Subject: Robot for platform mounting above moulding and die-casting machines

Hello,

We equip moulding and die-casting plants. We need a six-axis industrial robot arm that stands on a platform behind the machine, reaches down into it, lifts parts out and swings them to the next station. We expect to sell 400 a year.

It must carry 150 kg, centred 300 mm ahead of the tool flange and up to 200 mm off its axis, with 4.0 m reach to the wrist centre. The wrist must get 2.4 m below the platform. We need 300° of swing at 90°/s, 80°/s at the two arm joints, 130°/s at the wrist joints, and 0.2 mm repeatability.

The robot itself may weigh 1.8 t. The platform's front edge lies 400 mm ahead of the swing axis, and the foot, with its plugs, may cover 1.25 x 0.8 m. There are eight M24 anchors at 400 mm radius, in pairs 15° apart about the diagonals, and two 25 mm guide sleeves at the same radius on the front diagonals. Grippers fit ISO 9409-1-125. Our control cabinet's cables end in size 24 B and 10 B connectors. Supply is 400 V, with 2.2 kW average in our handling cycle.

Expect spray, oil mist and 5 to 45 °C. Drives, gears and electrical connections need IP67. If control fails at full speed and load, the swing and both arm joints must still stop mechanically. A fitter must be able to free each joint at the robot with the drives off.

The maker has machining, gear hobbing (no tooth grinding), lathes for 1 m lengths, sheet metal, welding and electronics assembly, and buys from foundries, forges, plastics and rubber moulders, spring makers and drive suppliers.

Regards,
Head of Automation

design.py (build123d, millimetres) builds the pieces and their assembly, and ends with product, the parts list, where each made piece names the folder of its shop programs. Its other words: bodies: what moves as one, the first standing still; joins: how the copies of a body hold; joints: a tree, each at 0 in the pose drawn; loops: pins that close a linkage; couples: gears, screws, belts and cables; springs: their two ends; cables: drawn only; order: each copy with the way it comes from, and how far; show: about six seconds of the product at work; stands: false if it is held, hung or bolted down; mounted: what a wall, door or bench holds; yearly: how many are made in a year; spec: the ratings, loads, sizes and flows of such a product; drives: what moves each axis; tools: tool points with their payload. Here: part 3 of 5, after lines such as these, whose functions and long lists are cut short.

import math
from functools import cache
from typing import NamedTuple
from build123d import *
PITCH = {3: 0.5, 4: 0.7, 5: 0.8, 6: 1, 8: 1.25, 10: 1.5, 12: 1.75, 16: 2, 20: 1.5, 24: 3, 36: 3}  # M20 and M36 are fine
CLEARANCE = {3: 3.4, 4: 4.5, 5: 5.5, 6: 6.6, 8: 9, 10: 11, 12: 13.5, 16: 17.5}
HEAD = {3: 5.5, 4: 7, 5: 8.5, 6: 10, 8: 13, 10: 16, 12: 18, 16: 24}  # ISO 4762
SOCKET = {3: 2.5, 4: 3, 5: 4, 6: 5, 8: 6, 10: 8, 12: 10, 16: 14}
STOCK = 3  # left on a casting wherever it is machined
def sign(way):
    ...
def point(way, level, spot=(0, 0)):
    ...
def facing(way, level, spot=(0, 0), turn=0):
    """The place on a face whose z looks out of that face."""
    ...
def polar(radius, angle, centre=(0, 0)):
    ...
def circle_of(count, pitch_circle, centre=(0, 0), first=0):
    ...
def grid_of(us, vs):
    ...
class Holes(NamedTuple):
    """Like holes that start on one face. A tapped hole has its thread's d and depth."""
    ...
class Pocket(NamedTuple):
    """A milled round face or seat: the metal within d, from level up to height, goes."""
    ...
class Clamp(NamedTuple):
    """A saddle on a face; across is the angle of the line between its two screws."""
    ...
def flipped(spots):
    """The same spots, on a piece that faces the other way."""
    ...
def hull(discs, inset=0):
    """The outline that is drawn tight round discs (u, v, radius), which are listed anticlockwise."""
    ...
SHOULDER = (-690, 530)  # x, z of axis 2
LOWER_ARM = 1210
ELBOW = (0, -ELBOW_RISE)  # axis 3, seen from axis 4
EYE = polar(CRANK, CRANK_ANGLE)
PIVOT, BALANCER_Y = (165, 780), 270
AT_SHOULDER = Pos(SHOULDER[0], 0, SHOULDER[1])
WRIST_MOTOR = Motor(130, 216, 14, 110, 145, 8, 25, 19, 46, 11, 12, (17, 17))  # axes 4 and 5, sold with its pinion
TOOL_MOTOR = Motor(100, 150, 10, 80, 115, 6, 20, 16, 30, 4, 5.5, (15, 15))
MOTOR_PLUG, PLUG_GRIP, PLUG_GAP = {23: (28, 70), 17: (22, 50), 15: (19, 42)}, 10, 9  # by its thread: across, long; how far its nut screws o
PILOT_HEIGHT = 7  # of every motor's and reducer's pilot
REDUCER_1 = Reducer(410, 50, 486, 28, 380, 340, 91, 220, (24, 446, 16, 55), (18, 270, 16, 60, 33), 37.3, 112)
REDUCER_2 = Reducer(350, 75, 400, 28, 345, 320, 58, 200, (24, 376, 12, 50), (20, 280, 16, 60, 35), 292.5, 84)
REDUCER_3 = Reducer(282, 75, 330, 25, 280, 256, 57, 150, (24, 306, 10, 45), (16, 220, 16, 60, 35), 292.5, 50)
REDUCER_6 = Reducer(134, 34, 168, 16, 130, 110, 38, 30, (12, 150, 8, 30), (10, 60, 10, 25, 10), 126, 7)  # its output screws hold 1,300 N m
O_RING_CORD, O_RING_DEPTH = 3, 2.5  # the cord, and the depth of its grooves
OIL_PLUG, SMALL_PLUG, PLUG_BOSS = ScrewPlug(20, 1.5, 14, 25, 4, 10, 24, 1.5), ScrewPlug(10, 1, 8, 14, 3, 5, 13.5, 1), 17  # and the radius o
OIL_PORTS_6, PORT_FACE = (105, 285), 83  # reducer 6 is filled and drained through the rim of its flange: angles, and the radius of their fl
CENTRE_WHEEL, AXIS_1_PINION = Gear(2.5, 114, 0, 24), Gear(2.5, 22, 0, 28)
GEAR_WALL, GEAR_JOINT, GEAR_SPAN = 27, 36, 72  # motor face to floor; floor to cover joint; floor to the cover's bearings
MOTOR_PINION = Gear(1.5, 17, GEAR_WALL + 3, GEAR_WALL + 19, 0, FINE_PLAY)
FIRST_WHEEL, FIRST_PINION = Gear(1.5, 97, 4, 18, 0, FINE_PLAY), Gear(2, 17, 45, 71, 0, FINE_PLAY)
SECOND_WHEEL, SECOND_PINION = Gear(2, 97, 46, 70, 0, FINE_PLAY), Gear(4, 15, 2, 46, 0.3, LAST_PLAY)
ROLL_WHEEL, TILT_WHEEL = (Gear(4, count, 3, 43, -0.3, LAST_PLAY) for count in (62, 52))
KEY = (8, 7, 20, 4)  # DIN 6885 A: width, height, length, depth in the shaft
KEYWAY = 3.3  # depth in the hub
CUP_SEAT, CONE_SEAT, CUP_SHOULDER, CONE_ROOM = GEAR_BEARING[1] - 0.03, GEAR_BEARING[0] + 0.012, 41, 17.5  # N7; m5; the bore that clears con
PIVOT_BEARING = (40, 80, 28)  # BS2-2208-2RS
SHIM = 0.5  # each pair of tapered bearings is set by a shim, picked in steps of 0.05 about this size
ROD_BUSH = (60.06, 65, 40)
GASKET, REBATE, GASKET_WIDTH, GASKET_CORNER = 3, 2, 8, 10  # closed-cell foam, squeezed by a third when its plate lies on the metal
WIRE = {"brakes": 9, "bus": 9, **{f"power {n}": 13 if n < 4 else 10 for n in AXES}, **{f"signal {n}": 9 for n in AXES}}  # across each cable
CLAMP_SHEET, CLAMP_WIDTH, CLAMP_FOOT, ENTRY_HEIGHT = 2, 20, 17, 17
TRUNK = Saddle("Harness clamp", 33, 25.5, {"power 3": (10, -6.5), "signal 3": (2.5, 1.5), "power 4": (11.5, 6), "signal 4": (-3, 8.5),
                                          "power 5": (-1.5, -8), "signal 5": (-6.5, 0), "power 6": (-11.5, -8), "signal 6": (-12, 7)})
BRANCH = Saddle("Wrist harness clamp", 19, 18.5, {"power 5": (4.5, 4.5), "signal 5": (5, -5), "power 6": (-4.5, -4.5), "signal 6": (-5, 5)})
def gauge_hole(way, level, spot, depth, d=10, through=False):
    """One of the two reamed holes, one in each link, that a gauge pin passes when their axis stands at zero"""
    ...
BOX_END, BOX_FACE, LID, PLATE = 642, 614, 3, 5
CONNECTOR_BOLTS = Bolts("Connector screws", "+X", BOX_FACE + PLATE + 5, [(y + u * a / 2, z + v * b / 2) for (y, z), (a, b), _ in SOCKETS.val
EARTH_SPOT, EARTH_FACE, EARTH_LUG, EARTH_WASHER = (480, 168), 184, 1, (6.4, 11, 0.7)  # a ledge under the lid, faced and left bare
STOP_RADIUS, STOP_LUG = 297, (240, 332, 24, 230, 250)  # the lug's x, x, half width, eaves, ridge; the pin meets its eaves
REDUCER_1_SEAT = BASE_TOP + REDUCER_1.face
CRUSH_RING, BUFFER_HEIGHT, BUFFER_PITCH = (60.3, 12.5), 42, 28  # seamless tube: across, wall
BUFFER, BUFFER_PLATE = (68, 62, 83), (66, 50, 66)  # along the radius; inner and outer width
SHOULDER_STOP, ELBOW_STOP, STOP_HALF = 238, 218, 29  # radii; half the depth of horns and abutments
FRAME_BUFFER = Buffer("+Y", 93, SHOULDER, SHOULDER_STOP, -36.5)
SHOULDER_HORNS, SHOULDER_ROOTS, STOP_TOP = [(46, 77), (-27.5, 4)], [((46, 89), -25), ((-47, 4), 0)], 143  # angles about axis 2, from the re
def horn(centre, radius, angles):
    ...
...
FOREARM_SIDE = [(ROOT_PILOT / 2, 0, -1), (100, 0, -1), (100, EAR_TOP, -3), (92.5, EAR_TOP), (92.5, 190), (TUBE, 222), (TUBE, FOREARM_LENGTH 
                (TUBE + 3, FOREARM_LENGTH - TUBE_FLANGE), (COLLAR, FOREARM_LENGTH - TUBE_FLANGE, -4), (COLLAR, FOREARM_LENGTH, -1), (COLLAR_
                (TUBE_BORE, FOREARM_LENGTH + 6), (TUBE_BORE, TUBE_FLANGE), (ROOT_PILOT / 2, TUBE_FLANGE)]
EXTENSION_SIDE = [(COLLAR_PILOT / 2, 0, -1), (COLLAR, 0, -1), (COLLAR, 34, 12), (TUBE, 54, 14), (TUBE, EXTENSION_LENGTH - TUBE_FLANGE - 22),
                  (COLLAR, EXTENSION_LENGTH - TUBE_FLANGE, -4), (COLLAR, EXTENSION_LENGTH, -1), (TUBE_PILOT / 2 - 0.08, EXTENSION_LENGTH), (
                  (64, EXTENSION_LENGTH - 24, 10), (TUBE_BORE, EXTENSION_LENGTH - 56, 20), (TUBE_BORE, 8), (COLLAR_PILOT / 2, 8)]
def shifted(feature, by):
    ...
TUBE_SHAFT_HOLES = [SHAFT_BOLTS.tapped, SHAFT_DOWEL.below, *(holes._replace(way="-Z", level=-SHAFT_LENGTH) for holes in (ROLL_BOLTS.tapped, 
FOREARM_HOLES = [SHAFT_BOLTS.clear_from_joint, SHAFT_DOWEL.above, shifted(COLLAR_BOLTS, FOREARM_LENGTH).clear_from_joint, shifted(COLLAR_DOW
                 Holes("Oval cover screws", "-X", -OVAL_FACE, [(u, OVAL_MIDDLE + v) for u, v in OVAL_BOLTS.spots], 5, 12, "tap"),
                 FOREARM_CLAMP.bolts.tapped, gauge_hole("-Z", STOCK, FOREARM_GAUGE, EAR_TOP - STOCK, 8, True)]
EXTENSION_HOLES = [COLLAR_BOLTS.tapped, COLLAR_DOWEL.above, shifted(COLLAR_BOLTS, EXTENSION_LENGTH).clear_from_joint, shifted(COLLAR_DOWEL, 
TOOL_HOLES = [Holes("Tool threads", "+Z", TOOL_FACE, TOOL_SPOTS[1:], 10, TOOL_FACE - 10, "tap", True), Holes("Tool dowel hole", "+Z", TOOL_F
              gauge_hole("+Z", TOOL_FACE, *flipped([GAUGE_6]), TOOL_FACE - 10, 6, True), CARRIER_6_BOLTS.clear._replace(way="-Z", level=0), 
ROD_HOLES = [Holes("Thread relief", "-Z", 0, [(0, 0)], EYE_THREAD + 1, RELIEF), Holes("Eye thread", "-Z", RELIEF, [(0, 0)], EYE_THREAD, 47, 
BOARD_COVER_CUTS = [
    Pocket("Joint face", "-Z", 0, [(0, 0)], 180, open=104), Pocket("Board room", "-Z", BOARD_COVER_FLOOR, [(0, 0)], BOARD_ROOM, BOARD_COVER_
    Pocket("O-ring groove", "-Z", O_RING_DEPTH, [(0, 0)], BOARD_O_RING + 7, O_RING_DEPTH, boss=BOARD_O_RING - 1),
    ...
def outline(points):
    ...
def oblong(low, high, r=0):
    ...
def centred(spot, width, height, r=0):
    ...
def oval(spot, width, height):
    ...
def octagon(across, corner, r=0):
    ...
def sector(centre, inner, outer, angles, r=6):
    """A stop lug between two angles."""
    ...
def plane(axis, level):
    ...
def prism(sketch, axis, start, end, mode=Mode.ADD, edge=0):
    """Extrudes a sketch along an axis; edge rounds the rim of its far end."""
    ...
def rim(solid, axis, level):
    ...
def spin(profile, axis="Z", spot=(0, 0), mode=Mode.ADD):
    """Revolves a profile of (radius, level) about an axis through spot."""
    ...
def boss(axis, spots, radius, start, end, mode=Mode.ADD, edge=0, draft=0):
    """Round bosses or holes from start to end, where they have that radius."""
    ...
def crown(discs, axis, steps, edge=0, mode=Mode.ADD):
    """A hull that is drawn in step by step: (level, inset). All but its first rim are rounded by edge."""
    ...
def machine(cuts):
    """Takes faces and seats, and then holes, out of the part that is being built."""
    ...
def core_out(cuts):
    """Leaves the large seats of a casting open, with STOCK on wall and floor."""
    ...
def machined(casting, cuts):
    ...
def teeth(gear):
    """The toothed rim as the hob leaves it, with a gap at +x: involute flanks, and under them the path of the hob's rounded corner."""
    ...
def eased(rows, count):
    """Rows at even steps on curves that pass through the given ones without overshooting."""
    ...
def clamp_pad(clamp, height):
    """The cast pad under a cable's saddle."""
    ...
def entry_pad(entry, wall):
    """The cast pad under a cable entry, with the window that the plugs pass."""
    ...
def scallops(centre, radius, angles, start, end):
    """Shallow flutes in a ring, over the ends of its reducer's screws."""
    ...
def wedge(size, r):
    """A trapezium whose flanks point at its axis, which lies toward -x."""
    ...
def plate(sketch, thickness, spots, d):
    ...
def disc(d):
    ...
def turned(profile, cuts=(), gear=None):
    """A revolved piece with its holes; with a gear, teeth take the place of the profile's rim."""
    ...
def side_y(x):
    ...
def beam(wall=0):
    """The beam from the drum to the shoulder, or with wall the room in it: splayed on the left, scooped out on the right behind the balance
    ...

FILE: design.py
@cache
def frame_casting():
    with BuildPart() as room:
        add(beam(FRAME_WALL))
        boss("Y", [SHOULDER], 198, -260, 60, Mode.SUBTRACT)
        boss("Z", [(0, 0)], 236, 280, DECK + 2, Mode.SUBTRACT)
        boss("Z", [(-STOP_RADIUS, 0)], 44, 280, STOP_SEAT + 64, Mode.SUBTRACT, 20)
        prism(centred((-260, 0), 70, 30), "Z", 280, DECK + 34, Mode.SUBTRACT)  # ties the stop pin's socket to the drum
        rib = prism(outline([(190, 50), (284, 50), (190, -84)]), "Z", -7, 7, Mode.PRIVATE)
        add([rib.rotate(Axis.Y, -angle).moved(AT_SHOULDER) for angle in (-30, 1)], mode=Mode.SUBTRACT)  # tie the rear horn to the ring
        boss("Y", [(x, z) for x, z, _ in SIDE_BOSSES], 18, -220, -134, Mode.SUBTRACT, 6)
        add(room.solids().sort_by(SortBy.VOLUME)[-1], mode=Mode.REPLACE)
    with BuildPart() as frame:
        spin(FRAME_DRUM)
        add(beam())
        boss("Y", [SHOULDER], 203, 20, REDUCER_2_SEAT + STOCK)
        prism(outline([(-440, 20), (-440, 150, 30), (-150, 236, 30), (-80, 150), (-200, 20)]), "Z", REDUCER_1_SEAT + 2, REDUCER_1_SEAT + 26, edge=6)  # shelf under the harness
        clamp_pad(FRAME_CLAMP, 34)
        boss("Z", [(-STOP_RADIUS, 0)], 46, 310, REDUCER_1_SEAT - STOCK)
        prism(outline(HEEL), "Y", -110, -214, edge=8)
        prism(outline([(-345, 30), (-250, 50, 100), (-188, 132), (-170, 30)]), "Z", REDUCER_1_SEAT + 20, DECK - 8, edge=6)  # and its right side into the drum
        prism(outline([(-110, -120), (-110, -212), (MOTOR_1_SPOT[0] + 90, -224, 22), (MOTOR_1_SPOT[0] + 90, -60)]), "Z", DECK - 5, 348, edge=10)  # bracket under motor 1
        prism(centred(MOTOR_1_SPOT, 180, 180, 20), "Z", DECK - 16, DECK + STOCK)
        boss("Z", [(0, 0)], 55, DECK - 10, DECK + STOCK)
        prism(oblong((LEFT_PAD[0], 300), (LEFT_PAD[1], 366), 8), "Y", -200, LEFT_PAD[2], edge=5)
        prism(oblong((LEFT_LUG[0], LEFT_LUG[3]), (LEFT_LUG[1], LEFT_LUG[4]), 8), "Y", -180, LEFT_LUG[2], edge=5)
        boss("Y", [MOTOR_1_BOSS], 14, -215, -236, edge=3, draft=8)
        for x in FORK_PADS:
            prism(centred((x, FORK_PAD_Z), 104, 62, 8), "Y", 165, FORK_PAD_Y, edge=4)
        outrigger = prism(outline(OUTRIGGER), "X", PIVOT[0] - 80, PIVOT[0] + 80, Mode.PRIVATE)
        add(outrigger.fillet(7, [e for s in (1, -1) for e in rim(outrigger, "X", PIVOT[0] + s * 80) if e.center().Y > 70]))
        add(prism(outline(OUTRIGGER_ROOM), "X", PIVOT[0] - 69, PIVOT[0] + 69, Mode.PRIVATE) - spin([(0, 290), (246, 290), (246, DECK - 2), (0, DECK - 2)], mode=Mode.PRIVATE), mode=Mode.SUBTRACT)
        boss("Z", [(PIVOT[0], 330)], 28, 300, 410, Mode.SUBTRACT)  # the core's print
        prism(outline([(215, -60), (233, -60), (262, 50, 160), (PIVOT[0] + 73, 210), (PIVOT[0] + 73, 100), (215, 100)]), "Z", 302, DECK - 14)  # leads its rear wall into the drum
        prism(oblong((PIVOT[0] - 78, BALANCER_Y - POST_FACE + 3), (PIVOT[0] + 78, BALANCER_Y - POST_FACE + 47), 12), "Z", 340, POST_TOP, edge=8)
        for s in (1, -1):
            prism(oblong((PIVOT[0] - POST_HALF, 566), (PIVOT[0] + POST_HALF, POST_TOP - 9), 10), "Y", BALANCER_Y + s * (POST_FACE - 10), BALANCER_Y + s * (POST_FACE + STOCK))
        for angles, (root, left) in zip(SHOULDER_HORNS, SHOULDER_ROOTS):
            prism(sector(SHOULDER, 190, 269, root), "Y", left, REDUCER_2_SEAT - 4)
            prism(horn(SHOULDER, SHOULDER_STOP, angles), "Y", 34, STOP_TOP, edge=4)
        prism(sector(SHOULDER, 205, 273, (FRAME_BUFFER.angle - 10, FRAME_BUFFER.angle + 11)), "Y", 34, FRAME_BUFFER.level)
        (front, front_top, _), (left, left_top, _), (right, right_top, _) = LIFTING_EYES
        boss("Z", [front], 27, front_top - 20, front_top + STOCK, edge=2)
        boss("Z", [left], 18, left_top - 10, left_top + STOCK)
        prism(hull([(PIVOT[0] + 60, right[1], 19), (*right, 19)]), "Z", right_top + STOCK, right_top - 46, edge=8)
        boss("Z", [DECK_PLUG], PLUG_BOSS, DECK - 8, DECK + STOCK, edge=2)
        scallops(SHOULDER, 212, range(105, 270, 15), 2, 17)
        spin([(0, -180), (88, -180), (79, -240, 60), (75, BOARD_FACE - STOCK), (0, BOARD_FACE - STOCK)], "Y", BOARD_SPOT)
        for x, z, r in SIDE_BOSSES:
            boss("Y", [(x, z)], r, side_y(x) + 12, side_y(x) - 16, edge=4, draft=8)
        add(room.part, mode=Mode.SUBTRACT)
        entry_pad(SIDE_ENTRY, 28)
        entry_pad(FRAME_ENTRY, 30)
        boss("Y", [BOARD_SPOT], BOARD_ROOM / 2, -300, -150, Mode.SUBTRACT)
        spin(MOTOR_RING, "Y", SHOULDER, Mode.SUBTRACT)
        prism(centred(SHOULDER, 180, 180, 20), "Y", MOTOR_2_SEAT + 6, MOTOR_2_SEAT - STOCK)
        boss("Y", SHOULDER_PLUGS, PLUG_BOSS, MOTOR_2_SEAT + 6, MOTOR_2_SEAT - 3 - STOCK)
        boss("Y", [SHOULDER], REDUCER_2.spigot / 2 + 2, REDUCER_2_SEAT - 26, REDUCER_2_SEAT - 81, Mode.SUBTRACT, 5)
        boss("Z", [(0, 0)], REDUCER_1.spigot / 2 + 2, REDUCER_1_SEAT + 26, GEAR_ROOF, Mode.SUBTRACT, 5)
        prism(centred(MOTOR_1_SPOT, 172, 172, 16), "Z", GEAR_ROOF + 4, MOTOR_1_PAD)
        core_out(FRAME_CUTS)
        boss("Y", [SHOULDER], 34, -70, -20, Mode.SUBTRACT)
        boss("Z", [MOTOR_1_SPOT], 34, 376, 420, Mode.SUBTRACT)
        boss("Z", [(0, 0)], 39, 380, 420, Mode.SUBTRACT)
    return frame.part


def make_frame():
    return machined(frame_casting(), FRAME_CUTS)


def make_centre_wheel():
    return turned(CENTRE_BLANK, [CENTRE_BOLTS.clear], CENTRE_WHEEL)


def keyed_wheel(blank, gear, cuts=()):
    with BuildPart() as wheel:
        add(turned(blank, cuts, gear))
        prism(oblong((0, -KEY[0] / 2), (round(blank[0][0]) + KEYWAY, KEY[0] / 2)), "Z", gear.z0 - 1, blank[-1][1] + 1, Mode.SUBTRACT)
    return wheel.part


def make_axis_1_pinion():
    return keyed_wheel(PINION_BLANK, AXIS_1_PINION)


@cache
def board_cover_casting():
    with BuildPart() as cover:
        loft([plane("Z", z) * outline(octagon(across, 40 - (150 - across) / 3.4, 14)) for z, across in ((-STOCK, 150), (BOARD_COVER_HEIGHT - 4, 148), (BOARD_COVER_HEIGHT, 141))], ruled=True)
        core_out(BOARD_COVER_CUTS)
    return cover.part


def make_board_cover():
    return machined(board_cover_casting(), BOARD_COVER_CUTS)


def make_brake_board():
    return plate(outline(BRAKE_BOARD), BOARD_THICKNESS, BOARD_POSTS, 3.2)


def make_measurement_board():
    return plate(outline(flipped(MEASUREMENT_BOARD)), BOARD_THICKNESS, flipped(BOARD_POSTS), 3.2)


# ---------------------------------------------------------------- balancer
def lifting_lug(x):
    """Two humps; the first takes an eye bolt."""
    top = BARREL + LUG_HEIGHT
    prism(outline([(x - 52, BARREL - 6), (x + 52, BARREL - 6), (x + 35, top, 5), (x + 7, top, 5), (x, top - 13, 3), (x - 7, top, 5), (x - 35, top, 5)]), "Y", -LUG_HALF, LUG_HALF)


def lug_holes(x):
    return Holes("Lifting holes", "+Z", BARREL + LUG_HEIGHT, [(x - LUG_HUMP, 0)], 12, 22, "tap")


@cache
def front_barrel_casting():
    with BuildPart() as barrel:
        spin(FRONT_BARREL, "X")
        lifting_lug(LIFTING_LUGS[0])
        for s in (1, -1):
            prism(oblong((-56, -62), (BARREL_JOINT - 2, 62), 30), "Y", s * 176, s * (TRUNNION_SHOULDER - 7), edge=8)
            boss("Y", [(0, 0)], 25, s * 200, s * (TRUNNION_SHOULDER + STOCK))
            boss("Y", [(0, 0)], PIVOT_BEARING[0] / 2 + STOCK, s * 200, s * (TRUNNION_SHOULDER + PIVOT_BEARING[2] + STOCK))
    return barrel.part


def make_front_barrel():
    return machined(front_barrel_casting(), [*FRONT_BARREL_CUTS, lug_holes(LIFTING_LUGS[0])])


@cache
def rear_barrel_casting():
    with BuildPart() as barrel:
        spin(REAR_BARREL, "X")
        lifting_lug(LIFTING_LUGS[1])
    return barrel.part


def make_rear_barrel():
    return machined(rear_barrel_casting(), [*REAR_BARREL_CUTS, lug_holes(LIFTING_LUGS[1])])


def make_barrel_cap():
    return plate(disc(CAP), PLATE, CAP_BOLTS.spots, CLEARANCE[CAP_BOLTS.m])


@cache
def bracket_casting():
    with BuildPart() as bracket:
        crown(BRACKET_SIDE, "Y", [(POST_FACE - STOCK, 0), (BRACKET_BOLTS.level + STOCK, 1)], 4)
        boss("Y", [(0, 0)], 59, POST_FACE, TRUNNION_SHOULDER - STOCK, draft=2)
        boss("Y", [(0, 0)], 56, POST_FACE, BRACKET_OUT + STOCK, draft=2)
        core_out(BRACKET_CUTS)
        boss("Y", [(0, 0)], 34, 200, 290, Mode.SUBTRACT)
    return bracket.part


def make_balancer_bracket():
    return machined(bracket_casting(), BRACKET_CUTS)


GUIDE_HOLES = [GUIDE_BOLTS.clear._replace(way="-Z", level=-GUIDE_BOLTS.grip)]


def make_rod_guide():
    return turned(ROD_GUIDE_SIDE, GUIDE_HOLES)


def make_rod():
    return turned([(0, 0), (ROD / 2, 0), (ROD / 2, ROD_END - ROD_START), (0, ROD_END - ROD_START)], ROD_HOLES)


def make_rod_eye():
    return turned(ROD_EYE, EYE_CUTS)


def make_piston():
    return turned(PISTON, PISTON_CUTS)

def ring(bore, outside, width, edge=0):
    return turned([(bore / 2, 0), (outside / 2, 0, edge), (outside / 2, width, edge), (bore / 2, width)])


def make_outer_spring():
    return ring(OUTER_SPRING["outer"] - 2 * OUTER_SPRING["wire"], OUTER_SPRING["outer"], OUTER_SPRING["fitted_length"])


def make_inner_spring():
    return ring(INNER_SPRING["outer"] - 2 * INNER_SPRING["wire"], INNER_SPRING["outer"], INNER_SPRING["fitted_length"])


def make_eye_pin():
    return turned(EYE_PIN)


def make_eye_spacer():
    return turned(EYE_SPACER)


# ---------------------------------------------------------------- lower arm
def arm_section(row, wall=0):
    """A box with four bevels and round corners, on the plane through a row's front and rear edge; with wall, the room in it, whose corners are chamfered."""
    xr, zr, xf, zf, y0, y1, bevel = row
    depth, share = math.dist((xr, zr), (xf, zf)) - wall, min((y1 - y0) / 215, 1)
    y0, y1, less, r = y0 + wall, y1 - wall, 0.3 * wall, (-6 if wall else 26) * share
    points = [(wall, y0 + (20 - less) * share), (62 + less, y0), (depth - 66, y0), (depth, y0 + (22 - less) * share), (depth, y1 - (45 - less) * share), (depth - bevel + wall - less, y1), (55 + less, y1), (wall, y1 - (40 - less) * share)]
    along = Vector(xr - xf, 0, zr - zf).normalized()
    return Plane((xf, 0, zf), along, along.cross(Vector(0, 1, 0))) * outline([(u, v, r) for u, v in points])


@cache
def arm_casting():
    rows = eased(ARM_ROWS, 31)
    with BuildPart() as room:
        loft([arm_section(row, ARM_END_WALLS.get(k, ARM_WALL)) for k, row in enumerate(rows[3:-1], 3)])
        prism(hull(EYE_ROOM, -ARM_END_WALLS[3]), "Y", 430, EYE_ROOM_FLOOR - ARM_WALL, Mode.SUBTRACT, EYE_ROOM_CORNER)  # the wall runs on round the eye's room
    with BuildPart() as arm:
        loft([arm_section(row) for row in rows])
        spin(SHOULDER_HUB, "Y")
        spin(ELBOW_HUB, "Y", ARM_TOP)
        add(spin(ARM_LEDGE, "Y", mode=Mode.PRIVATE) & prism(outline(ARM_LEDGE_PLAN), "Y", 140, 220, Mode.PRIVATE))
        prism(outline([(380, LOWER_ARM + 12), (316, LOWER_ARM + 175), (420, LOWER_ARM + 175), (420, LOWER_ARM + 12)]), "X", -200, 200, Mode.SUBTRACT)
        boss("Y", [EYE], 54, EAR_FACE - 3, 149, edge=10)
        prism(hull(EYE_ROOM), "Y", 430, EYE_ROOM_FLOOR, Mode.SUBTRACT, EYE_ROOM_CORNER)
        boss("Y", [EYE], 34, 230, EAR_FACE + STOCK)
        prism(sector((0, 0), 203, 274, (118, 154), 10), "Y", SHOULDER_PAD + 34, SHOULDER_PAD, edge=2)
        elbow_pad = sector(ARM_TOP, 162, 254, (221, 293), 14)
        prism(elbow_pad, "Y", ELBOW_PAD + 34, ELBOW_PAD, edge=2)
        for buffer, (angles, top) in zip(ARM_BUFFERS, ABUTMENTS):
            prism(horn(buffer.centre, buffer.radius, angles), "Y", buffer.level + 1, top, edge=4)
        for spot, level in [ARM_GAUGES[0], ((-192, 62), STOP_TOP + 3), ((-65, 360), ARM_SIDE - 4)]:
            boss("Y", [spot], 13, level + 24, level, edge=3, draft=6)
        boss("Y", ARM_BOSSES, 15, 200, 178, edge=3, draft=10)
        for x, z, angle, y in ARM_PADS:
            prism(hull([(*spot, 13) for spot in circle_of(2, 30, (x, z), angle)]), "Y", y - 34, y, edge=4)
        add(room.part, mode=Mode.SUBTRACT)
        prism(elbow_pad, "Y", ELBOW_PAD + 4, ELBOW_PAD + 24)  # the wall is thicker under the buffers
        prism(hull([(166, 119, 26), (178, 154, 26)]), "Y", 180, EYE_ROOM_FLOOR - ARM_WALL, Mode.SUBTRACT, 8)  # lightens the ear
        boss("Y", [ARM_TOP], 138, ELBOW_FACE + 4, CARRIER_3_BOLTS.level + STOCK, edge=4)  # the elbow's flange is solid under all its screws
        boss("Y", ARM_EYES, 17, ARM_EYE_Y - 46, ARM_EYE_Y, edge=3)
        spin(SHOULDER_RECESS, "Y", mode=Mode.SUBTRACT)
        spin(ELBOW_RECESS, "Y", ARM_TOP, Mode.SUBTRACT)
        for saddle_at, floor in zip(ARM_CLAMPS, (CARRIER_2_BOLTS.level, CARRIER_3_BOLTS.level)):
            clamp_pad(saddle_at, saddle_at.level - floor)
        prism(oval(ARM_WINDOW, *WINDOW_SIZE), "Y", 170, 230, Mode.SUBTRACT)
        core_out(ARM_CUTS)
    return arm.part


def make_lower_arm():
    return machined(arm_casting(), ARM_CUTS)


def make_buffer():
    """A cushion that is stretched over its crush ring."""
    with BuildPart() as buffer:
        extrude(wedge(BUFFER, 10), BUFFER_HEIGHT, taper=1)
        boss("Z", [(0, 0)], CRUSH_RING[0] / 2 - 0.5, 0, BUFFER_HEIGHT, Mode.SUBTRACT)
    return buffer.part


def make_crush_ring():
    return ring(CRUSH_RING[0] - 2 * CRUSH_RING[1], CRUSH_RING[0], BUFFER_HEIGHT)


def make_buffer_plate():
    return plate(wedge(BUFFER_PLATE, 6), LID, circle_of(2, BUFFER_PITCH), CLEARANCE[6])


def strap(saddle):
    """A strap bent to a hat over cables that run along y."""
    t, a, height = CLAMP_SHEET, saddle.span / 2, saddle.height
    half = [(a + t + CLAMP_FOOT, t, 0), (a + t, t, t), (a + t, height + t, 2 * t)], [(a, height, t), (a, 0, 2 * t), (a + t + CLAMP_FOOT, 0, 0)]
    other = [[(-u, v, r) for u, v, r in run[::-1]] for run in half]
    with BuildPart() as clamp:
        prism(outline(half[0] + other[0] + other[1] + half[1]), "Y", -CLAMP_WIDTH / 2, CLAMP_WIDTH / 2)
        machine([Clamp(saddle, "+Z", 0, (0, 0), 0).bolts.clear])
    return clamp.part


def make_harness_clamp():
    return strap(TRUNK)


def make_wrist_harness_clamp():
    return strap(BRANCH)


# ---------------------------------------------------------------- arm house
@cache
def house_casting():
    with BuildPart() as room:
        spin(HOUSE_ROOM, "X")
        prism(oblong((-135, -140), (150, HOUSE_FLAT + 13), 30), "Y", -130, 130, Mode.SUBTRACT)
    with BuildPart() as house:
        spin(HOUSE_BARREL, "X")
        prism(oblong((-125, -160), (170, HOUSE_FLAT), 25), "Y", -130, 130, Mode.SUBTRACT)
        crown(GEAR_CASE, "X", [(ROLL_JOINT + STOCK, 0), (ROLL_FLOOR + 2, 1), (MOTOR_4_SEAT + 3, 20)], 10)
        prism(centred(MOTOR_4_SPOT, 134, 134, 16), "X", ROLL_FLOOR, MOTOR_4_SEAT - STOCK)
        spin(ELBOW_RING, "Y", ELBOW)
        loft([plane("Y", y) * oblong((-w, -125), (w, top), 25) for y, w, top in ((70, 132, 70), (190, 96, -42))], ruled=True)  # the neck from barrel to ring
        prism(outline([(-140, -270), (-110, -100), (-240, -60), (-240, -120, 20)]), "Y", 106, 124)  # front gusset
        prism(oblong((-112, -300), (112, HOUSE_FLAT + 0.5), 10), "Y", 0, MOTOR_3_SEAT + 2, Mode.SUBTRACT)  # room for motor 3
        prism(centred(ELBOW, 180, 180, 20), "Y", MOTOR_3_SEAT + 8, MOTOR_3_SEAT - STOCK)
        boss("Y", ELBOW_PLUGS, PLUG_BOSS, MOTOR_3_SEAT + 8, MOTOR_3_SEAT - 12 - STOCK, edge=2)
        boss("Y", [LOWER_BOSS], 12, MOTOR_3_SEAT + 8, MOTOR_3_SEAT - 12, edge=2)
        scallops(ELBOW, 170.5, range(165, 255, 15), 150, 172)
        prism(sector(ELBOW, 150, 249, ELBOW_HORN), "Y", 146, REDUCER_3_SEAT - 5)
        prism(sector(ELBOW, 173, ELBOW_STOP + STOP_HALF, ELBOW_HORN), "Y", 180, ELBOW_PAD - 5, edge=4)
        prism(centred(polar(GAUGE_3[0] - 6, GAUGE_3[1], ELBOW), 44, 36, 8), "Y", *GAUGE_SEAT[::-1], edge=4)
        prism(hull([(*polar(*GAUGE_4), 12), (*polar(100, GAUGE_4[1]), 20)]), "X", HOUSE_FRONT - STOCK, HOUSE_FRONT + 24, edge=4)
        boss("Y", [RING_BOSS], 11, MOTOR_3_SEAT + 20, MOTOR_3_SEAT - 2, edge=2)
        boss("Y", [(-244, -5)], 9, -112, -127, edge=2)
        prism(centred(SIDE_PAD, 46, 44, 10), "Y", 60, 112, edge=4)
        prism(outline([(MOTOR_4_SEAT + 4, -312), (ROLL_FLOOR + 12, -312), (ROLL_FLOOR + 12, -333), (MOTOR_4_SEAT + 4, -330, 6)]), "Z", MOTOR_4_SPOT[1] - 6, MOTOR_4_SPOT[1] + 6)  # rib beside motor 4
        prism(oblong((-122, -48), (112, 98), 18), "Z", 60, TOP_PAD, edge=5)
        prism(oblong((-78, -60), (68, 110), 8), "Z", TOP_PAD - 14, TOP_PAD + 5, Mode.SUBTRACT)
        boss("Y", [(-165, 66), (-95, 66)], 12, -80, -112, edge=3, draft=6)
        for saddle_at in HOUSE_CLAMPS:
            clamp_pad(saddle_at, 28)
        prism(oblong((-278, 90), (-234, 158), 8), "Z", -38, -62)
        add(room.part, mode=Mode.SUBTRACT)
        crown(GEAR_CASE, "X", [(ROLL_JOINT + 5, GEAR_RIM - 1), (ROLL_FLOOR, GEAR_RIM)], 3, Mode.SUBTRACT)
        boss("Y", [ELBOW], REDUCER_3.spigot / 2 + 2, REDUCER_3_SEAT - 26, REDUCER_3_SEAT - 78, Mode.SUBTRACT, 2)
        boss("Y", MOTOR_3_BOLTS.spots, 10, MOTOR_3_BOSS_END - 6, MOTOR_3_BOSS_END, edge=2, draft=10)
        core_out(HOUSE_CUTS)
        boss("Y", [ELBOW], 34, 90, 140, Mode.SUBTRACT)
        boss("X", [MOTOR_4_SPOT], 21, 120, 160, Mode.SUBTRACT)
    return house.part


def make_arm_house():
    return machined(house_casting(), HOUSE_CUTS)


@cache
def gear_cover_casting():
    dome = [GEAR_CASE[0], GEAR_CASE[3]]
    with BuildPart() as cover:
        crown(GEAR_CASE, "X", [(ROLL_JOINT - STOCK, 0), (ROLL_JOINT + 26, 1), (COVER_TOP, 20)], 10)
        crown(dome, "X", [(ROLL_JOINT + 30, 14), (COVER_BACK - 9, 60)], 14)
        boss("X", [(0, 0)], 72, COVER_BACK - 12, TUBE_ENTRY.level + STOCK, draft=10)
        boss("X", COVER_PLUGS, PLUG_BOSS, COVER_TOP - 2, COVER_PLUG_FACE + STOCK, edge=2)
        boss("X", ROLL.shafts, 43, COVER_TOP - 2, COVER_FLOOR + CONE_ROOM + 7.5, edge=4, draft=15)
        crown(GEAR_CASE, "X", [(ROLL_JOINT - 5, GEAR_RIM - 0.5), (COVER_FLOOR, GEAR_RIM)], 2, Mode.SUBTRACT)
        crown(dome, "X", [(COVER_FLOOR - 1, 56), (COVER_BACK - 20, 70)], 10, Mode.SUBTRACT)
        core_out(GEAR_COVER_CUTS)
        boss("X", [(0, 0)], 38, 250, 310, Mode.SUBTRACT)
    return cover.part


def make_gear_cover():
    return machined(gear_cover_casting(), GEAR_COVER_CUTS)


def make_first_wheel():
    return keyed_wheel(FIRST_BLANK, FIRST_WHEEL)


def make_second_wheel():
    return keyed_wheel(SECOND_BLANK, SECOND_WHEEL, SECOND_WHEEL_CUTS)


def pinion_shaft(profile, gear, key):
    with BuildPart() as shaft:
        add(turned(profile, gear=gear))
        prism(oval((0, key[1]), KEY[0], KEY[2]), "X", key[0] - KEY[3], key[0] + 1, Mode.SUBTRACT)
    return shaft.part


def make_first_pinion_shaft():
    return pinion_shaft(FIRST_SHAFT, FIRST_PINION, FIRST_KEY)


def make_second_pinion_shaft():
    return pinion_shaft(SECOND_SHAFT, SECOND_PINION, SECOND_KEY)


ROLL_HOLES = [ROLL_BOLTS.clear._replace(level=ROLL_WEB, depth=ROLL_WEB - ROLL_HUB), ROLL_DOWEL.below._replace(level=ROLL_WEB, depth=ROLL_WEB - ROLL_HUB, through=True)]
CABLE_TUBE_HOLES = [ROLL_BOLTS.clear._replace(depth=ROLL_BOLTS.level - ROLL_WEB)]


def make_roll_wheel():
    return turned(ROLL_BLANK, ROLL_HOLES, ROLL_WHEEL)


def make_cable_tube():
    return turned(CABLE_TUBE, CABLE_TUBE_HOLES)


# ---------------------------------------------------------------- forearm
def make_tube_shaft():
    return turned(TUBE_SHAFT, TUBE_SHAFT_HOLES)


def make_wear_sleeve():
    return turned(WEAR_SIDE)


def forearm_shell():
    """The tube, with the ear for the gauge pin, and on its left side the window through which the cables' saddle is screwed down."""
    with BuildPart() as tube:
        spin(FOREARM_SIDE)
        loft([plane("X", x) * Pos(0, OVAL_MIDDLE) * outline([(u * f, v * g, r) for u, v, r in OVAL]) for x, f, g in ((-66, 1.3, 1.1), (-OVAL_FACE - STOCK, 1.08, 1.05))], ruled=True)
        prism(hull([(*FOREARM_GAUGE, 11), (*polar(100, -GAUGE_4[1]), 12)]), "Z", STOCK, EAR_TOP, edge=2)
        prism(centred(FOREARM_CLAMP.spot, 80, 40, 12), "X", FOREARM_CLAMP.level - 6, FOREARM_CLAMP.level + 21, edge=8)
        boss("Z", [(0, 0)], TUBE_BORE, TUBE_FLANGE, 220, Mode.SUBTRACT)
        prism(centred(FOREARM_CLAMP.spot, 64, 26, 4), "X", FOREARM_CLAMP.level + 8, FOREARM_CLAMP.level)
        prism(centred(FOREARM_CLAMP.spot, 62, 24, 3), "X", 60, FOREARM_CLAMP.level, Mode.SUBTRACT)
        prism(oval(WINDOW_SPOT, *OVAL_WINDOW), "X", -60, -OVAL_FACE - STOCK - 1, Mode.SUBTRACT)
    return tube.part


def make_forearm():
    return machined(forearm_shell(), FOREARM_LANDS + FOREARM_HOLES)


def make_oval_gasket():
    with BuildPart() as sheet:
        prism(oval((0, 0), *OVAL_REBATE), "Z", 0, GASKET)
        prism(oval((0, 0), *OVAL_WINDOW), "Z", 0, GASKET, Mode.SUBTRACT)
    return sheet.part


def make_oval_cover():
    return plate(outline(OVAL), OVAL_SHEET, OVAL_BOLTS.spots, CLEARANCE[OVAL_BOLTS.m])


def make_extension():
    return turned(EXTENSION_SIDE, EXTENSION_HOLES)


# ---------------------------------------------------------------- wrist
@cache
def fork_casting():
    rows = eased(FORK_ROWS, 9)
    with BuildPart() as fork:
        loft([plane("X", x) * centred((0, 0), 2 * min(half + 2, 126), 2 * half, r) for x, half, r in rows])
        spin([(0, 462), (COLLAR - 4, 462), (COLLAR, 472, 8), (COLLAR, WRIST_JOINT + STOCK), (0, WRIST_JOINT + STOCK)], "X")
        crown(LEFT_CHEEK, "Y", [(LEFT_FACE - STOCK, 0), (-FORK_GAP, 4)], 10)
        crown(RIGHT_CHEEK, "Y", [(TILT_JOINT + STOCK, 0), (TILT_FLOOR - 8, 1), (FORK_GAP, 22)], 12)
        prism(outline([(0, 0.5 - FORK_GAP), (FORK_THROAT, 0.5 - FORK_GAP, 45), (FORK_THROAT, FORK_GAP - 0.5, 45), (0, FORK_GAP - 0.5)]), "Z", -150, 150, Mode.SUBTRACT)
        loft([plane("X", x) * oblong((-112, FORK_WALL - half), (MOTOR_5_SEAT + 3, half - FORK_WALL), min(r, 98) - FORK_WALL) for x, half, r in eased([(209, 124, 40), *FORK_ROWS[2:4], (448, 117, 100)], 6)], mode=Mode.SUBTRACT)
        prism(centred(MOTOR_5_SPOT, 132, 132, 30), "Y", MOTOR_5_SEAT + 12, MOTOR_5_SEAT - STOCK)
        prism(oblong((214, -71), (MOTOR_5_SPOT[0] + 71, 71), 26), "Y", -150, 60, Mode.SUBTRACT)  # motor 5 goes in here
        prism(oblong((84, -80), (240, 80), 26), "Y", -150, -104, Mode.SUBTRACT, 6)  # channel for the cables
        prism(outline([(216, -62), (216, -106), (168, -106)]), "Z", -32, 32, Mode.SUBTRACT)  # and their ramp to the plugs of motor 5
        clamp_pad(FORK_CLAMP, 8)
        crown(TILT_GEAR_ROOM, "Y", [(TILT_JOINT + 5, 0), (TILT_FLOOR, 0.8)], 2, Mode.SUBTRACT)
        core_out(FORK_CUTS)
        boss("Y", [MOTOR_5_SPOT], 21, 90, 130, Mode.SUBTRACT)
        spin([(0, 440), (86, 440), (64, 480), (64, 510), (0, 510)], "X", mode=Mode.SUBTRACT)
    return fork.part


def make_wrist_fork():
    return machined(fork_casting(), FORK_CUTS)


@cache
def cable_cover_casting():
    with BuildPart() as cover:
        crown(LEFT_CHEEK, "Y", [(LEFT_FACE + STOCK, 0), (LEFT_FACE - 16, 1), (CABLE_COVER_OUT, 45)], 10)
        crown(LEFT_CHEEK, "Y", [(LEFT_FACE + 5, 33), (LEFT_FACE - 20, 35), (CABLE_COVER_OUT + 6, 54)], 6, Mode.SUBTRACT)
        for s in (1, -1):
            prism(hull([(146, s * 35, 16), (116, s * 41, 10)]), "Y", CABLE_COVER_OUT + 2, CABLE_COVER_OUT + 25, edge=3)
    return cover.part


def make_cable_cover():
    return machined(cable_cover_casting(), CABLE_COVER_CUTS)


@cache
def wrist_cover_casting():
    with BuildPart() as cover:
        crown(RIGHT_CHEEK, "Y", [(TILT_JOINT - STOCK, 0), (TILT_JOINT + 9, 1), (WRIST_COVER_LOW, 14)], 7)
        crown([(*TILT_SECOND, 112), (330, 0, 74)], "Y", [(WRIST_COVER_LOW - 2, 0), (WRIST_COVER_HIGH, 3)], 8)
        crown([(*TILT_SECOND, 60), (330, 0, 54)], "Y", [(WRIST_COVER_HIGH - 2, 0), (WRIST_COVER_HIGH + 6, 6)], 4)
        boss("Y", TILT.shafts, 42, WRIST_COVER_HIGH, TILT_FLOOR + GEAR_SPAN + CONE_ROOM + 6.5, edge=3, draft=15)
        for r, level in ((56, 8), (14, 12)):
            boss("Y", [(0, 0)], r, WRIST_COVER_LOW - 2, WRIST_COVER_LOW + level, edge=3, draft=15)
        for spot, level in WRIST_PLUGS:
            boss("Y", [spot], PLUG_BOSS, level - 11, level + STOCK, edge=2)
        crown(TILT_GEAR_ROOM, "Y", [(TILT_JOINT - 5, 0), (TILT_FLOOR + SECOND_PINION.z1, 0.5)], 2, Mode.SUBTRACT)
        crown([(*TILT_SECOND, 103), (330, 0, 64)], "Y", [(TILT_JOINT, 0), (TILT_FLOOR + GEAR_SPAN, 1)], 2, Mode.SUBTRACT)
    return cover.part


def make_wrist_gear_cover():
    return machined(wrist_cover_casting(), WRIST_COVER_CUTS)


@cache
def tilt_casting():
    with BuildPart() as tilt:
        prism(hull(TILT_SIDE), "X", -56, TILT_BACK + STOCK)
        spin([(0, REDUCER_6_SEAT - STOCK), (86, REDUCER_6_SEAT - STOCK), (86, -82, 10), (78, -52, 20), (60, -30), (0, -30)], "X")
        for s in (1, -1):
            boss("Y", [(0, 0)], 58, s * 40, s * (HUB_PAD + STOCK), draft=5)
        prism(centred((-84, 0), 34, 40, 8), "Z", -70, -96, edge=4)  # lug for the tool's cables
        prism(hull([(*GAUGE_5, 11), (0, -50, 26)]), "Y", -56, TILT_EAR, edge=2)
        prism(centred((0, 0), MOTOR_6_ROOM, MOTOR_6_ROOM, 12), "X", -60, TILT_BACK + 5, Mode.SUBTRACT)
        # The cables' way, from the hub and back beside the motor; over its ramp a plug 60 long turns the corner, and the second passes beside the first one's cable.
        boss("Y", [(0, 0)], 18, -95, -50, Mode.SUBTRACT)
        prism(oblong((-71, -17), (-46, 17), 5), "X", 0, TILT_BACK + 5, Mode.SUBTRACT)
        prism(outline([(0, -95), (8, -95), (38, -70), (0, -70)]), "Z", -12, 12, Mode.SUBTRACT)
        core_out(TILT_CUTS)
        prism(centred((0, 0), MOTOR_6_ROOM - 2, MOTOR_6_ROOM - 2, 18), "X", -100, -50, Mode.SUBTRACT)
    return tilt.part


def make_tilt_housing():
    return machined(tilt_casting(), TILT_CUTS)


@cache
def motor_cover_casting():
    with BuildPart() as cover:
        prism(hull(TILT_SIDE), "X", TILT_BACK - STOCK, MOTOR_COVER_BOLTS.level, edge=2)
        crown(MOTOR_HOOD, "X", [(TILT_BACK + 2, 0), (MOTOR_HOOD_END, 2)], 18)
        crown(MOTOR_HOOD, "X", [(TILT_BACK - 5, 5), (MOTOR_HOOD_END - 5, 7)], 13, Mode.SUBTRACT)
    return cover.part


def make_motor_cover():
    return machined(motor_cover_casting(), MOTOR_COVER_CUTS)


HUB_HOLES = [HUB_BOLTS.clear_from_joint, HUB_DOWEL.above]
TILT_WHEEL_CUTS = [Pocket("Web", "+Z", 16, [(0, 0)], 172, TILT_WHEEL.z1 - 16), Pocket("Screw recess", "+Z", HUB_TOP, [(0, 0)], 98, 16 - HUB_TOP), WHEEL_BOLTS.clear_from_joint, WHEEL_DOWELS.above]

def make_tilt_wheel():
    return turned(TILT_BLANK, TILT_WHEEL_CUTS, TILT_WHEEL)


def make_tilt_hub():
    return turned(TILT_HUB, HUB_HOLES)


def make_tool_flange():
    return turned(TOOL_FLANGE, TOOL_HOLES)


# ---------------------------------------------------------------- bought parts, to their catalogue sizes
@cache
def make_screw(m, length, button=False):
    """ISO 4762, or ISO 7380."""
    head = [(0.875 * m, 0), (0.875 * m, 0.1 * m), (0.62 * m, 0.45 * m, 0.6 * m), (0.36 * m, 0.55 * m)] if button else [(HEAD[m] / 2, 0), (HEAD[m] / 2, m, -m / 10)]
    top = head[-1][1]
    with BuildPart() as screw:
        spin([(0, -length), (m / 2, -length, -0.6), (m / 2, 0), *head, (0, top)])
        prism(outline(circle_of(6, SOCKET[m] * (0.8 if button else 1) / math.cos(math.pi / 6))), "Z", top, 0.45 * top, Mode.SUBTRACT)
    return screw.part


@cache
def make_dowel(d, length):
    return turned([(0, 0), (d / 2, 0, -d / 10), (d / 2, length, -d / 10), (0, length)])


@cache
def make_o_ring(bore, cord):
    with BuildPart() as o_ring:
        Torus((bore + cord) / 2, cord / 2)
    return o_ring.part


def o_ring_bore(pilot):
    """The ring that lies in a pilot's groove and is squeezed by a sixth."""
    return math.ceil(2 * (pilot - 2 * O_RING_DEPTH)) / 2


def grooved(d, z0, z1, middle):
    """The outline of a pilot from z0 to z1, with an O-ring's groove."""
    r, floor, half = d / 2 - 0.02, o_ring_bore(d) / 2, math.copysign(1.9, z1 - z0)
    return [(r, z0), (r, middle - half), (floor, middle - half), (floor, middle + half), (r, middle + half), (r, z1, -0.5)]


@cache
def make_seal(size):
    """A lip seal in its case; the lip touches the shaft."""
    bore, outside, width = size
    r, wall = bore / 2, (outside - bore) / 2
    return turned([(r + 0.25 * wall, 0), (outside / 2, 0, -0.5), (outside / 2, width, -0.5), (r + 0.75 * wall, width), (r + 0.75 * wall, 0.3 * width), (r + 0.4 * wall, 0.3 * width), (r + 0.3 * wall, 0.85 * width), (r, 0.75 * width), (r, 0.6 * width)])


@cache
def make_cone(size):
    """A tapered roller bearing's inner ring, with its back face on z = 0; the rollers are one ring with it"""
    bore, outside, width = size
    wall = (outside - bore) / 2
    return turned([(bore / 2, 0, -0.5), (bore / 2 + 0.5 * wall, 0), (bore / 2 + 0.5 * wall, 2), (bore / 2 + 0.8 * wall - 0.05, 2), (bore / 2 + 0.55 * wall - 0.05, width - 1),
                   (bore / 2 + 0.3 * wall, width - 1), (bore / 2 + 0.3 * wall, width), (bore / 2, width, -0.5)])


@cache
def make_cup(size):
    bore, outside, width = size
    wall = (outside - bore) / 2
    return turned([(bore / 2 + 0.8 * wall, 2), (outside / 2, 2), (outside / 2, width, -0.5), (bore / 2 + 0.55 * wall, width), (bore / 2 + 0.55 * wall, width - 1)])


@cache
def make_pivot_ring(outer):
    """A spherical roller bearing's outer ring, or its inner ring; the rollers are one ring with it"""
    bore, outside, width = PIVOT_BEARING
    with BuildPart() as part:
        add(ring(bore, outside, width, -0.5))
        with Locations((0, 0, width / 2)):
            Sphere(34 + 0.05 * outer, mode=Mode.SUBTRACT if outer else Mode.INTERSECT)
    return part.part


def motor_rooms(motor):
    """Levels inside a motor: the ends of the rotor's drum, of the brake and of the resolver."""
    return [-round(motor.length * f) for f in (0.12, 0.6, 0.66, 0.8, 0.84, 0.93)]


def plug_thread(motor, kind):
    return motor.plugs[kind == "signal"]


def socket(motor, kind):
    """The mouth of a motor's keyed power or signal socket, with z out of it: on the rear cap's side, or for axis 6 on an elbow behind its end."""
    y = (sum(MOTOR_PLUG[d][0] for d in motor.plugs) / 2 + PLUG_GAP) / (2 if kind == "power" else -2)
    return facing("+X", -2, (y, -motor.length - 30)) if motor is TOOL_MOTOR else facing("+X", 0.46 * motor.square + 14, (y, -round(0.87 * motor.length)))


@cache
def make_motor_plug(d):
    """Its nut screws onto the socket, whose mouth lies at z = 0; contacts and key are left off"""
    r, tail = MOTOR_PLUG[d][0] / 2, MOTOR_PLUG[d][1] - PLUG_GRIP
    return turned([(0, 0), (d / 2, 0), (d / 2, -PLUG_GRIP, -0.5), (r, -PLUG_GRIP, -0.5), (r, 6, -1), (r - 1.5, 6), (r - 1.5, tail - 10, -1), (r - 3, tail - 10), (r - 3, tail, -1), (0, tail)])


@cache
def make_motor_case(motor):
    s, length, z = motor.square, motor.length, motor_rooms(motor)
    waist, journal = -round(0.72 * length), motor.shaft / 2 + 3.05
    with BuildPart() as case:
        prism(outline(octagon(s, 0.09 * s, 0.05 * s)), "Z", 0, -motor.flange)
        prism(outline(octagon(s - 3, 0.12 * s, 2)), "Z", -motor.flange, waist)
        reach = HEAD[motor.m] / 2 + 4
        notch = prism(oblong([c - reach for c in motor.bolts("-Z", 0).spots[0]], (s, s), reach), "Z", waist - 1, -motor.flange, Mode.PRIVATE)
        with PolarLocations(0, 4):
            add(notch, mode=Mode.SUBTRACT)
        if motor is not TOOL_MOTOR:
            flute = prism(centred((0.24 * s, -0.39 * length), 0.045 * s, 0.52 * length, 0.02 * s), "X", s / 2, s / 2 - 6, Mode.PRIVATE)
            with PolarLocations(0, 4):
                add([flute, flute.moved(Pos(0, -0.48 * s, 0))], mode=Mode.SUBTRACT)
            boss("Z", circle_of(4, 0.6 * s, first=45), 0.027 * s, 1 - length, -2 - length, edge=1)  # the cap's screws
            boss("X", [(0, waist - 0.06 * length)], 0.025 * s, 0.46 * s, 0.48 * s, edge=1)  # and those on its sides
            boss("X", [(0, waist - 0.06 * length)], 0.025 * s, -0.46 * s, -0.48 * s, edge=1)
        for kind in ("power", "signal"):
            r, mouth = plug_thread(motor, kind) / 2, socket(motor, kind)
            add(spin([(0, -24), (r, -24), (r, 0, -1), (0, 0)], mode=Mode.PRIVATE).moved(mouth))
            if motor is TOOL_MOTOR:
                boss("Z", [(-23, mouth.position.Y)], 9, 1 - length, mouth.position.Z - 10, edge=4)
        spin([(0, -length), (0.38 * s, -length, 0.03 * s), (0.46 * s, -0.92 * length, 0.08 * s), (0.47 * s, waist - 5), (0.45 * s, waist - 5), (0.45 * s, waist - 3), (0.48 * s, waist - 3), (0.48 * s, waist), (0, waist)])
        spin([(0, 0), *grooved(motor.pilot, 0, PILOT_HEIGHT, 3.5), (0, PILOT_HEIGHT)])
        spin([(0, z[5] - 2), (0.2 * s, z[5] - 2), (0.2 * s, z[4]), (0.34 * s, z[4]), (0.34 * s, z[2]), (journal, z[2]), (journal, z[1] - 1), (0.26 * s + 0.8, z[1] - 1), (0.26 * s + 0.8, z[0] + 1), (journal, z[0] + 1),
              (journal, 10), (0, 10)], mode=Mode.SUBTRACT)
        machine([motor.bolts("-Z", 0).clear])
    return case.part


@cache
def make_motor_rotor(motor):
    z, journal, drum, r = motor_rooms(motor), motor.shaft / 2 + 3, 0.26 * motor.square, motor.shaft / 2
    with BuildPart() as rotor:
        spin([(0, z[5]), (journal, z[5]), (journal, z[1]), (drum, z[1]), (drum, z[0]), (journal, z[0]), (journal, PILOT_HEIGHT), (r, PILOT_HEIGHT), (r, motor.reach, -0.5), (0, motor.reach)])
        if motor is WRIST_MOTOR:
            boss("Z", [(0, 0)], MOTOR_PINION.root - 0.3, MOTOR_PINION.z0, MOTOR_PINION.z1)
            add(teeth(MOTOR_PINION))
        else:
            prism(oblong((0, -motor.shaft / 7), (r + motor.shaft / 9.5, motor.shaft / 7)), "Z", 0.55 * motor.reach, motor.reach - 2)  # its key
            machine([motor.end_screw.tapped])
    return rotor.part


@cache
def make_motor_brake(motor):
    z = motor_rooms(motor)
    return turned([(motor.shaft / 2 + 3.5, z[3]), (0.34 * motor.square, z[3], -1), (0.34 * motor.square, z[2], -1), (motor.shaft / 2 + 3.5, z[2])])


@cache
def make_motor_resolver(motor):
    z = motor_rooms(motor)
    return turned([(motor.shaft / 2 + 3.5, z[5]), (0.2 * motor.square, z[5], -1), (0.2 * motor.square, z[4]), (motor.shaft / 2 + 3.5, z[4])])


def reducer_room(unit):
    """The carrier's rear end, and the radius of its output flange."""
    return -unit.spigot_length + (10 if unit is REDUCER_6 else 4), unit.output / 2


@cache
def make_reducer_case(unit):
    back, r = reducer_room(unit)
    inner = TOOL_MOTOR.pilot / 2 if unit is REDUCER_6 else r - 12
    with BuildPart() as case:
        spin([(inner, -unit.spigot_length), *grooved(unit.spigot, 0, -unit.spigot_length, -14)[::-1], (unit.flange / 2, 0, -1), (unit.flange / 2, unit.thickness, -2), (unit.nose / 2, unit.thickness),
              (unit.nose / 2, unit.face - (13 if unit is REDUCER_1 else 4), -2), (r + 0.05, unit.face - (13 if unit is REDUCER_1 else 4)), (r + 0.05, 12), (r - 9.95, 12), (r - 9.95, 0),
              (r - 4.95, 0), (r - 4.95, back - 0.1), (inner, back - 0.1)])
        dowel = unit.case_dowel("+Z", 0).above
        machine([unit.case_bolts("+Z", 0).clear, dowel._replace(spots=flipped(dowel.spots))])
        machine([TOOL_MOTOR.bolts("-Z", -unit.spigot_length).tapped, gauge_hole("+Z", unit.thickness, *flipped([GAUGE_6]), 10, 6)] if unit is REDUCER_6 else [])
        for port in oil_ports_6() if unit is REDUCER_6 else []:
            flat, thread = (spin([(0, low), (r, low), (r, high), (0, high)], mode=Mode.PRIVATE) for r, low, high in ((SMALL_PLUG.collar / 2 + 0.5, 0, 3), (SMALL_PLUG.d / 2, -SMALL_PLUG.thread - 2, 1)))
            level = back + 1 - unit.thickness / 2  # the way leads in, back along the spigot, and in again to the input gear's room
            way = prism(outline([(2.5, 0), (2.5, -28), (level + 1, -28), (level + 1, -44), (level - 5, -44), (level - 5, -23), (-2.5, -23), (-2.5, 0)]), "Y", -2.5, 2.5, Mode.PRIVATE)
            add([cut.moved(port) for cut in (flat, thread, way)], mode=Mode.SUBTRACT)
    return case.part


def oil_ports_6():
    """The two seats on the rim of reducer 6's flange, with z out of them and x toward the output."""
    return [Location(Plane((*polar(PORT_FACE, angle), REDUCER_6.thickness / 2), (0, 0, 1), polar(1, angle))) for angle in OIL_PORTS_6]


def input_gear_size(unit):
    """Radius and reach of the input gear in the carrier."""
    return {REDUCER_1: (72, 20), REDUCER_6: (14, 4)}.get(unit, (26, 10))


@cache
def make_reducer_carrier(unit):
    (back, r), (gear, reach), top = reducer_room(unit), input_gear_size(unit), unit.face + PILOT_HEIGHT
    bore, lip = (40, 8) if unit is REDUCER_1 else (0, 0)
    pilot = grooved(unit.pilot, unit.face, top, unit.face + PILOT_HEIGHT / 2) if bore else [(unit.pilot / 2 - 0.02, unit.face), (unit.pilot / 2 - 0.02, top, -0.5)]
    with BuildPart() as carrier:
        spin([(gear + 0.05, back), (r - 5, back), (r - 5, -0.1), (r - 10, -0.1), (r - 10, 12.1), (r, 12.1), (r, unit.face, -1), *pilot, (bore, top), (bore, reach + 0.1), (gear + 0.05, reach + 0.1)])
        if lip:
            spin([(gear - lip + 0.05, back), (gear + 1, back), (gear + 1, back + lip), (gear - lip + 0.05, back + lip)])
        machine([unit.output_bolts("+Z", 0).tapped, unit.output_dowel("+Z", 0).above])
    return carrier.part


CENTRE_THREADS = CENTRE_BOLTS.tapped._replace(way="-Z", level=REDUCER_1_SEAT - CENTRE_WHEEL_Z)


@cache
def make_reducer_input(unit, motor=None, motor_seat=0):
    """The input gear; its teeth are inside the unit. It is keyed and screwed to a motor whose face lies at motor_seat, or carries the centre wheel."""
    gear, reach = input_gear_size(unit)
    if motor is None:
        collar, pilot = reducer_room(unit)[0] + 8.1, CENTRE_BLANK[0][0] - 0.01
        return turned([(40, CENTRE_THREADS.level - 6), (pilot, CENTRE_THREADS.level - 6, -0.5), (pilot, CENTRE_THREADS.level), (gear - 8, CENTRE_THREADS.level, -1), (gear - 8, collar), (gear, collar), (gear, reach, -1), (40, reach)], [CENTRE_THREADS])
    start, end, bore = motor_seat + PILOT_HEIGHT + 5, motor_seat + motor.reach, motor.shaft / 2 + 0.01
    screw = shifted(motor.end_screw, motor_seat)
    with BuildPart() as part:
        spin([(bore, start, -0.5), (gear, start, -1), (gear, reach, -1), (0, reach), (0, end), (bore, end)])
        prism(oblong((0, -motor.shaft / 7), (motor.shaft / 2 + motor.shaft / 9, motor.shaft / 7)), "Z", start - 1, end, Mode.SUBTRACT)
        machine([screw.sunk(reach - screw.level), screw.clear])
    return part.part


@cache
def make_key():
    with BuildPart() as key:
        prism(oval((0, 0), KEY[0], KEY[2]), "X", -KEY[3], KEY[1] - KEY[3])
    return key.part


@cache
def make_plug(size):
    """It stands on its ring, whose seat lies at z = 0."""
    seat = size.ring_thickness
    top, tip = seat + size.height, seat - size.thread
    with BuildPart() as plug:
        spin([(0, tip), (size.d / 2, tip, -1), (size.d / 2, seat), (size.collar / 2, seat), (size.collar / 2, top, -0.5), (0, top)])
        prism(outline(circle_of(6, size.socket / math.cos(math.pi / 6))), "Z", top, top - 0.75 * size.socket, Mode.SUBTRACT)
    return plug.part


@cache
def make_sealing_ring(size):
    return ring(size.d + 0.2, size.ring, size.ring_thickness)


def make_service_cap():
    with BuildPart() as cap:
        spin([(0, -9), (10, -9, -1), (10, 0), (13.5, 0), (13.5, 6, -1), (0, 6)])
        prism(outline(circle_of(6, 11.5)), "Z", 6, -1, Mode.SUBTRACT)
    return cap.part


def make_entry(entry):
    """Its two halves and its grommets are one block, as tightened on the cables"""
    axis, top = entry.way[1], sign(entry.way) * ENTRY_HEIGHT
    with BuildPart() as part:
        prism(centred((0, 0), *entry.size, 6), axis, 0, top, edge=2)
        machine([entry.bolts.clear._replace(level=top, spots=entry.screws), *(Holes(name, entry.way, top, [spot], WIRE[name], ENTRY_HEIGHT, through=True) for name, spot in entry.lay.items())])
    return part.part


def make_grommet():
    with BuildPart() as grommet:
        boss("Y", [(0, 0)], HUB_BORE / 2 + 1.4, *GROMMET, edge=2)  # drawn free; the bore squeezes it by a fifteenth
        machine([Holes(name, "-Y", GROMMET[0], [spot], WIRE[name], GROMMET[1] - GROMMET[0], through=True) for name, spot in GROMMET_LAY.items()])
    return grommet.part


def make_window_plug():
    with BuildPart() as plug:
        prism(oval((0, 0), *(side + 6 for side in WINDOW_SIZE)), "Z", 0, 2.5, edge=2)
        prism(oval((0, 0), *WINDOW_SIZE), "Z", 0, -ARM_WALL - 2, edge=2)
        prism(oval((0, 0), *(side - 8 for side in WINDOW_SIZE)), "Z", -1, -ARM_WALL - 2, Mode.SUBTRACT)
    return plug.part


@cache
def make_connector(size):
    """A bulkhead housing with its insert, and the hood and gland of the floor cable."""
    _, (a, b), window = size
    with BuildPart() as connector:
        prism(centred((0, 0), a + 10, b + 10, 4), "Z", 0, 5)
        prism(centred((0, 0), *((a - 10, b + 10) if a > b else (a + 10, b - 10)), 8), "Z", 5, 78, edge=6)
        prism(centred((0, 0), window[0] - 2, window[1] - 2, 3), "Z", 0, -24)
        spin([(0, 70), (19, 70), (19, 110, -3), (13, 110), (13, 128, -2), (0, 128)])
        machine([Holes("Screw holes", "+Z", 5, grid_of([-a / 2, a / 2], [-b / 2, b / 2]), CLEARANCE[CONNECTOR_BOLTS.m], 5, through=True)])
    return connector.part


@cache
def make_spacer(length):
    """A hexagon spacer, M3 male and female."""
    with BuildPart() as spacer:
        prism(outline(circle_of(6, 6.35)), "Z", 0, length)
        boss("Z", [(0, 0)], 1.5, 0, -5)
        boss("Z", [(0, 0)], 1.5, length, length - 6, Mode.SUBTRACT)
    return spacer.part


@cache
def make_button():
    """It stands on the brake board."""
    seat, tip = (level - BOARD_COVER_FLOOR + SPACERS[0] for level in (WELL_FLOOR, BUTTON_TIP))
    r, groove, roof = BUTTON_THREAD[0] / 2, BUTTON_GROOVE[0] / 2, seat + BUTTON_GROOVE[1]
    return turned([(0, 0), (r, 0, -0.5), (r, roof), (groove, roof), (groove, seat), (8.6, seat), (8.6, tip - 1.2, -0.6), (5, tip - 1.2), (5, tip, 1), (0, tip)])


@cache
def make_button_nut():
    with BuildPart() as nut:
        prism(outline(circle_of(6, BUTTON_NUT[0] / math.cos(math.pi / 6))), "Z", 0, BUTTON_NUT[1])
        Hole(BUTTON_THREAD[0] / 2, 2 * BUTTON_NUT[1])
    return nut.part


@cache
def make_battery():
    with BuildPart() as battery:
        add(plate(hull([(*spot, 5) for spot in flipped(BOARD_POSTS)[::-1]]), 2, flipped(BOARD_POSTS), 3.4))
        boss("X", [(2, 18)], 17, -27, 33, edge=2)
    return battery.part


@cache
def make_shim(size):
    return ring(size[0] + 0.2, size[1] - 0.2, SHIM)


def make_earth_lug():
    with BuildPart() as lug:
        add(plate(hull([(0, 0, 6), (12, 0, 3.5)]), EARTH_LUG, [(0, 0)], 6.5))
        boss("X", [(0, 3.5)], 3.5, 11, 22)
    return lug.part


def make_earth_washer():
    """Its teeth are left off"""
    return ring(*EARTH_WASHER)


def make_bore_cap():
    return turned([(0, 5), (39, 5), (39, 0), (42.5, 0, -0.5), (42.5, 9, 1.5), (0, 9)])


def make_rod_bush():
    return ring(*ROD_BUSH, -0.5)


# ---------------------------------------------------------------- parts list
PAINT = "#d9dad6 paint"
IRON, LIGHT_ALLOY, GEAR_STEEL, SHEET = "ductile iron", "aluminium A356", "case-hardening steel 16MnCr5", "mild steel S235"
pieces = {name: {"folder": name.lower().replace(" ", "_"), "material": material, "finish": finish} for material, finish, names in (
    (IRON, PAINT, ["Base", "Frame", "Front barrel", "Rear barrel", "Balancer bracket", "Lower arm", "Arm house", "Forearm", "Extension", "Tilt housing"]),
    (IRON, "cast iron", ["Tube shaft", "Rod guide", "Piston"]),
    (LIGHT_ALLOY, PAINT, ["Wrist fork", "Gear cover", "Cable cover", "Wrist gear cover", "Motor cover", "Board cover"]),
    (SHEET, PAINT, ["Box lid", "Bottom plate", "Connector plate", "Barrel cap", "Buffer plate"]),
    ("steel DC01", "zinc steel", ["Harness clamp", "Wrist harness clamp"]),
    ("steel C45", "zinc steel", ["Cable sleeve", "Cable tube", "Eye spacer"]),
    ("steel C45", "steel", ["Wear sleeve"]),
    ("structural steel S355", "zinc steel", ["Crush ring"]),
    ("alloy steel 42CrMo4", "blackened steel", ["Tool flange", "Tilt hub", "Eye pin"]),
    ("alloy steel 42CrMo4", PAINT, ["Rod eye", "Stop pin"]),
    ("hardened shaft steel", "chrome", ["Rod"]),
    (GEAR_STEEL, "steel", ["Centre wheel", "Axis 1 pinion", "First wheel", "Second wheel", "First pinion shaft", "Second pinion shaft", "Roll wheel", "Tilt wheel"]),
    ("spring steel", "blackened steel", ["Outer spring", "Inner spring"]),
    ("rubber NBR", "#e2e2dc rubber", ["Buffer"]),
    ("foam", "black rubber", ["Lid gasket", "Plate gasket", "Oval gasket"]),
    ("acetal (POM)", "black plastic", ["Oval cover"]),
    ("FR4", "green", ["Brake board", "Measurement board"])) for name in names}


def threads(*holes):
    return [{"male": False, "d": h.d, "pitch": PITCH[h.d], "from": tuple(point(h.way, h.level, s)), "to": tuple(point(h.way, h.level - sign(h.way) * h.depth, s))} for h in holes for s in h.spots]


def stud(d, start, end):
    return [{"male": True, "d": d, "pitch": PITCH[d], "from": [0, 0, start], "to": [0, 0, end]}]
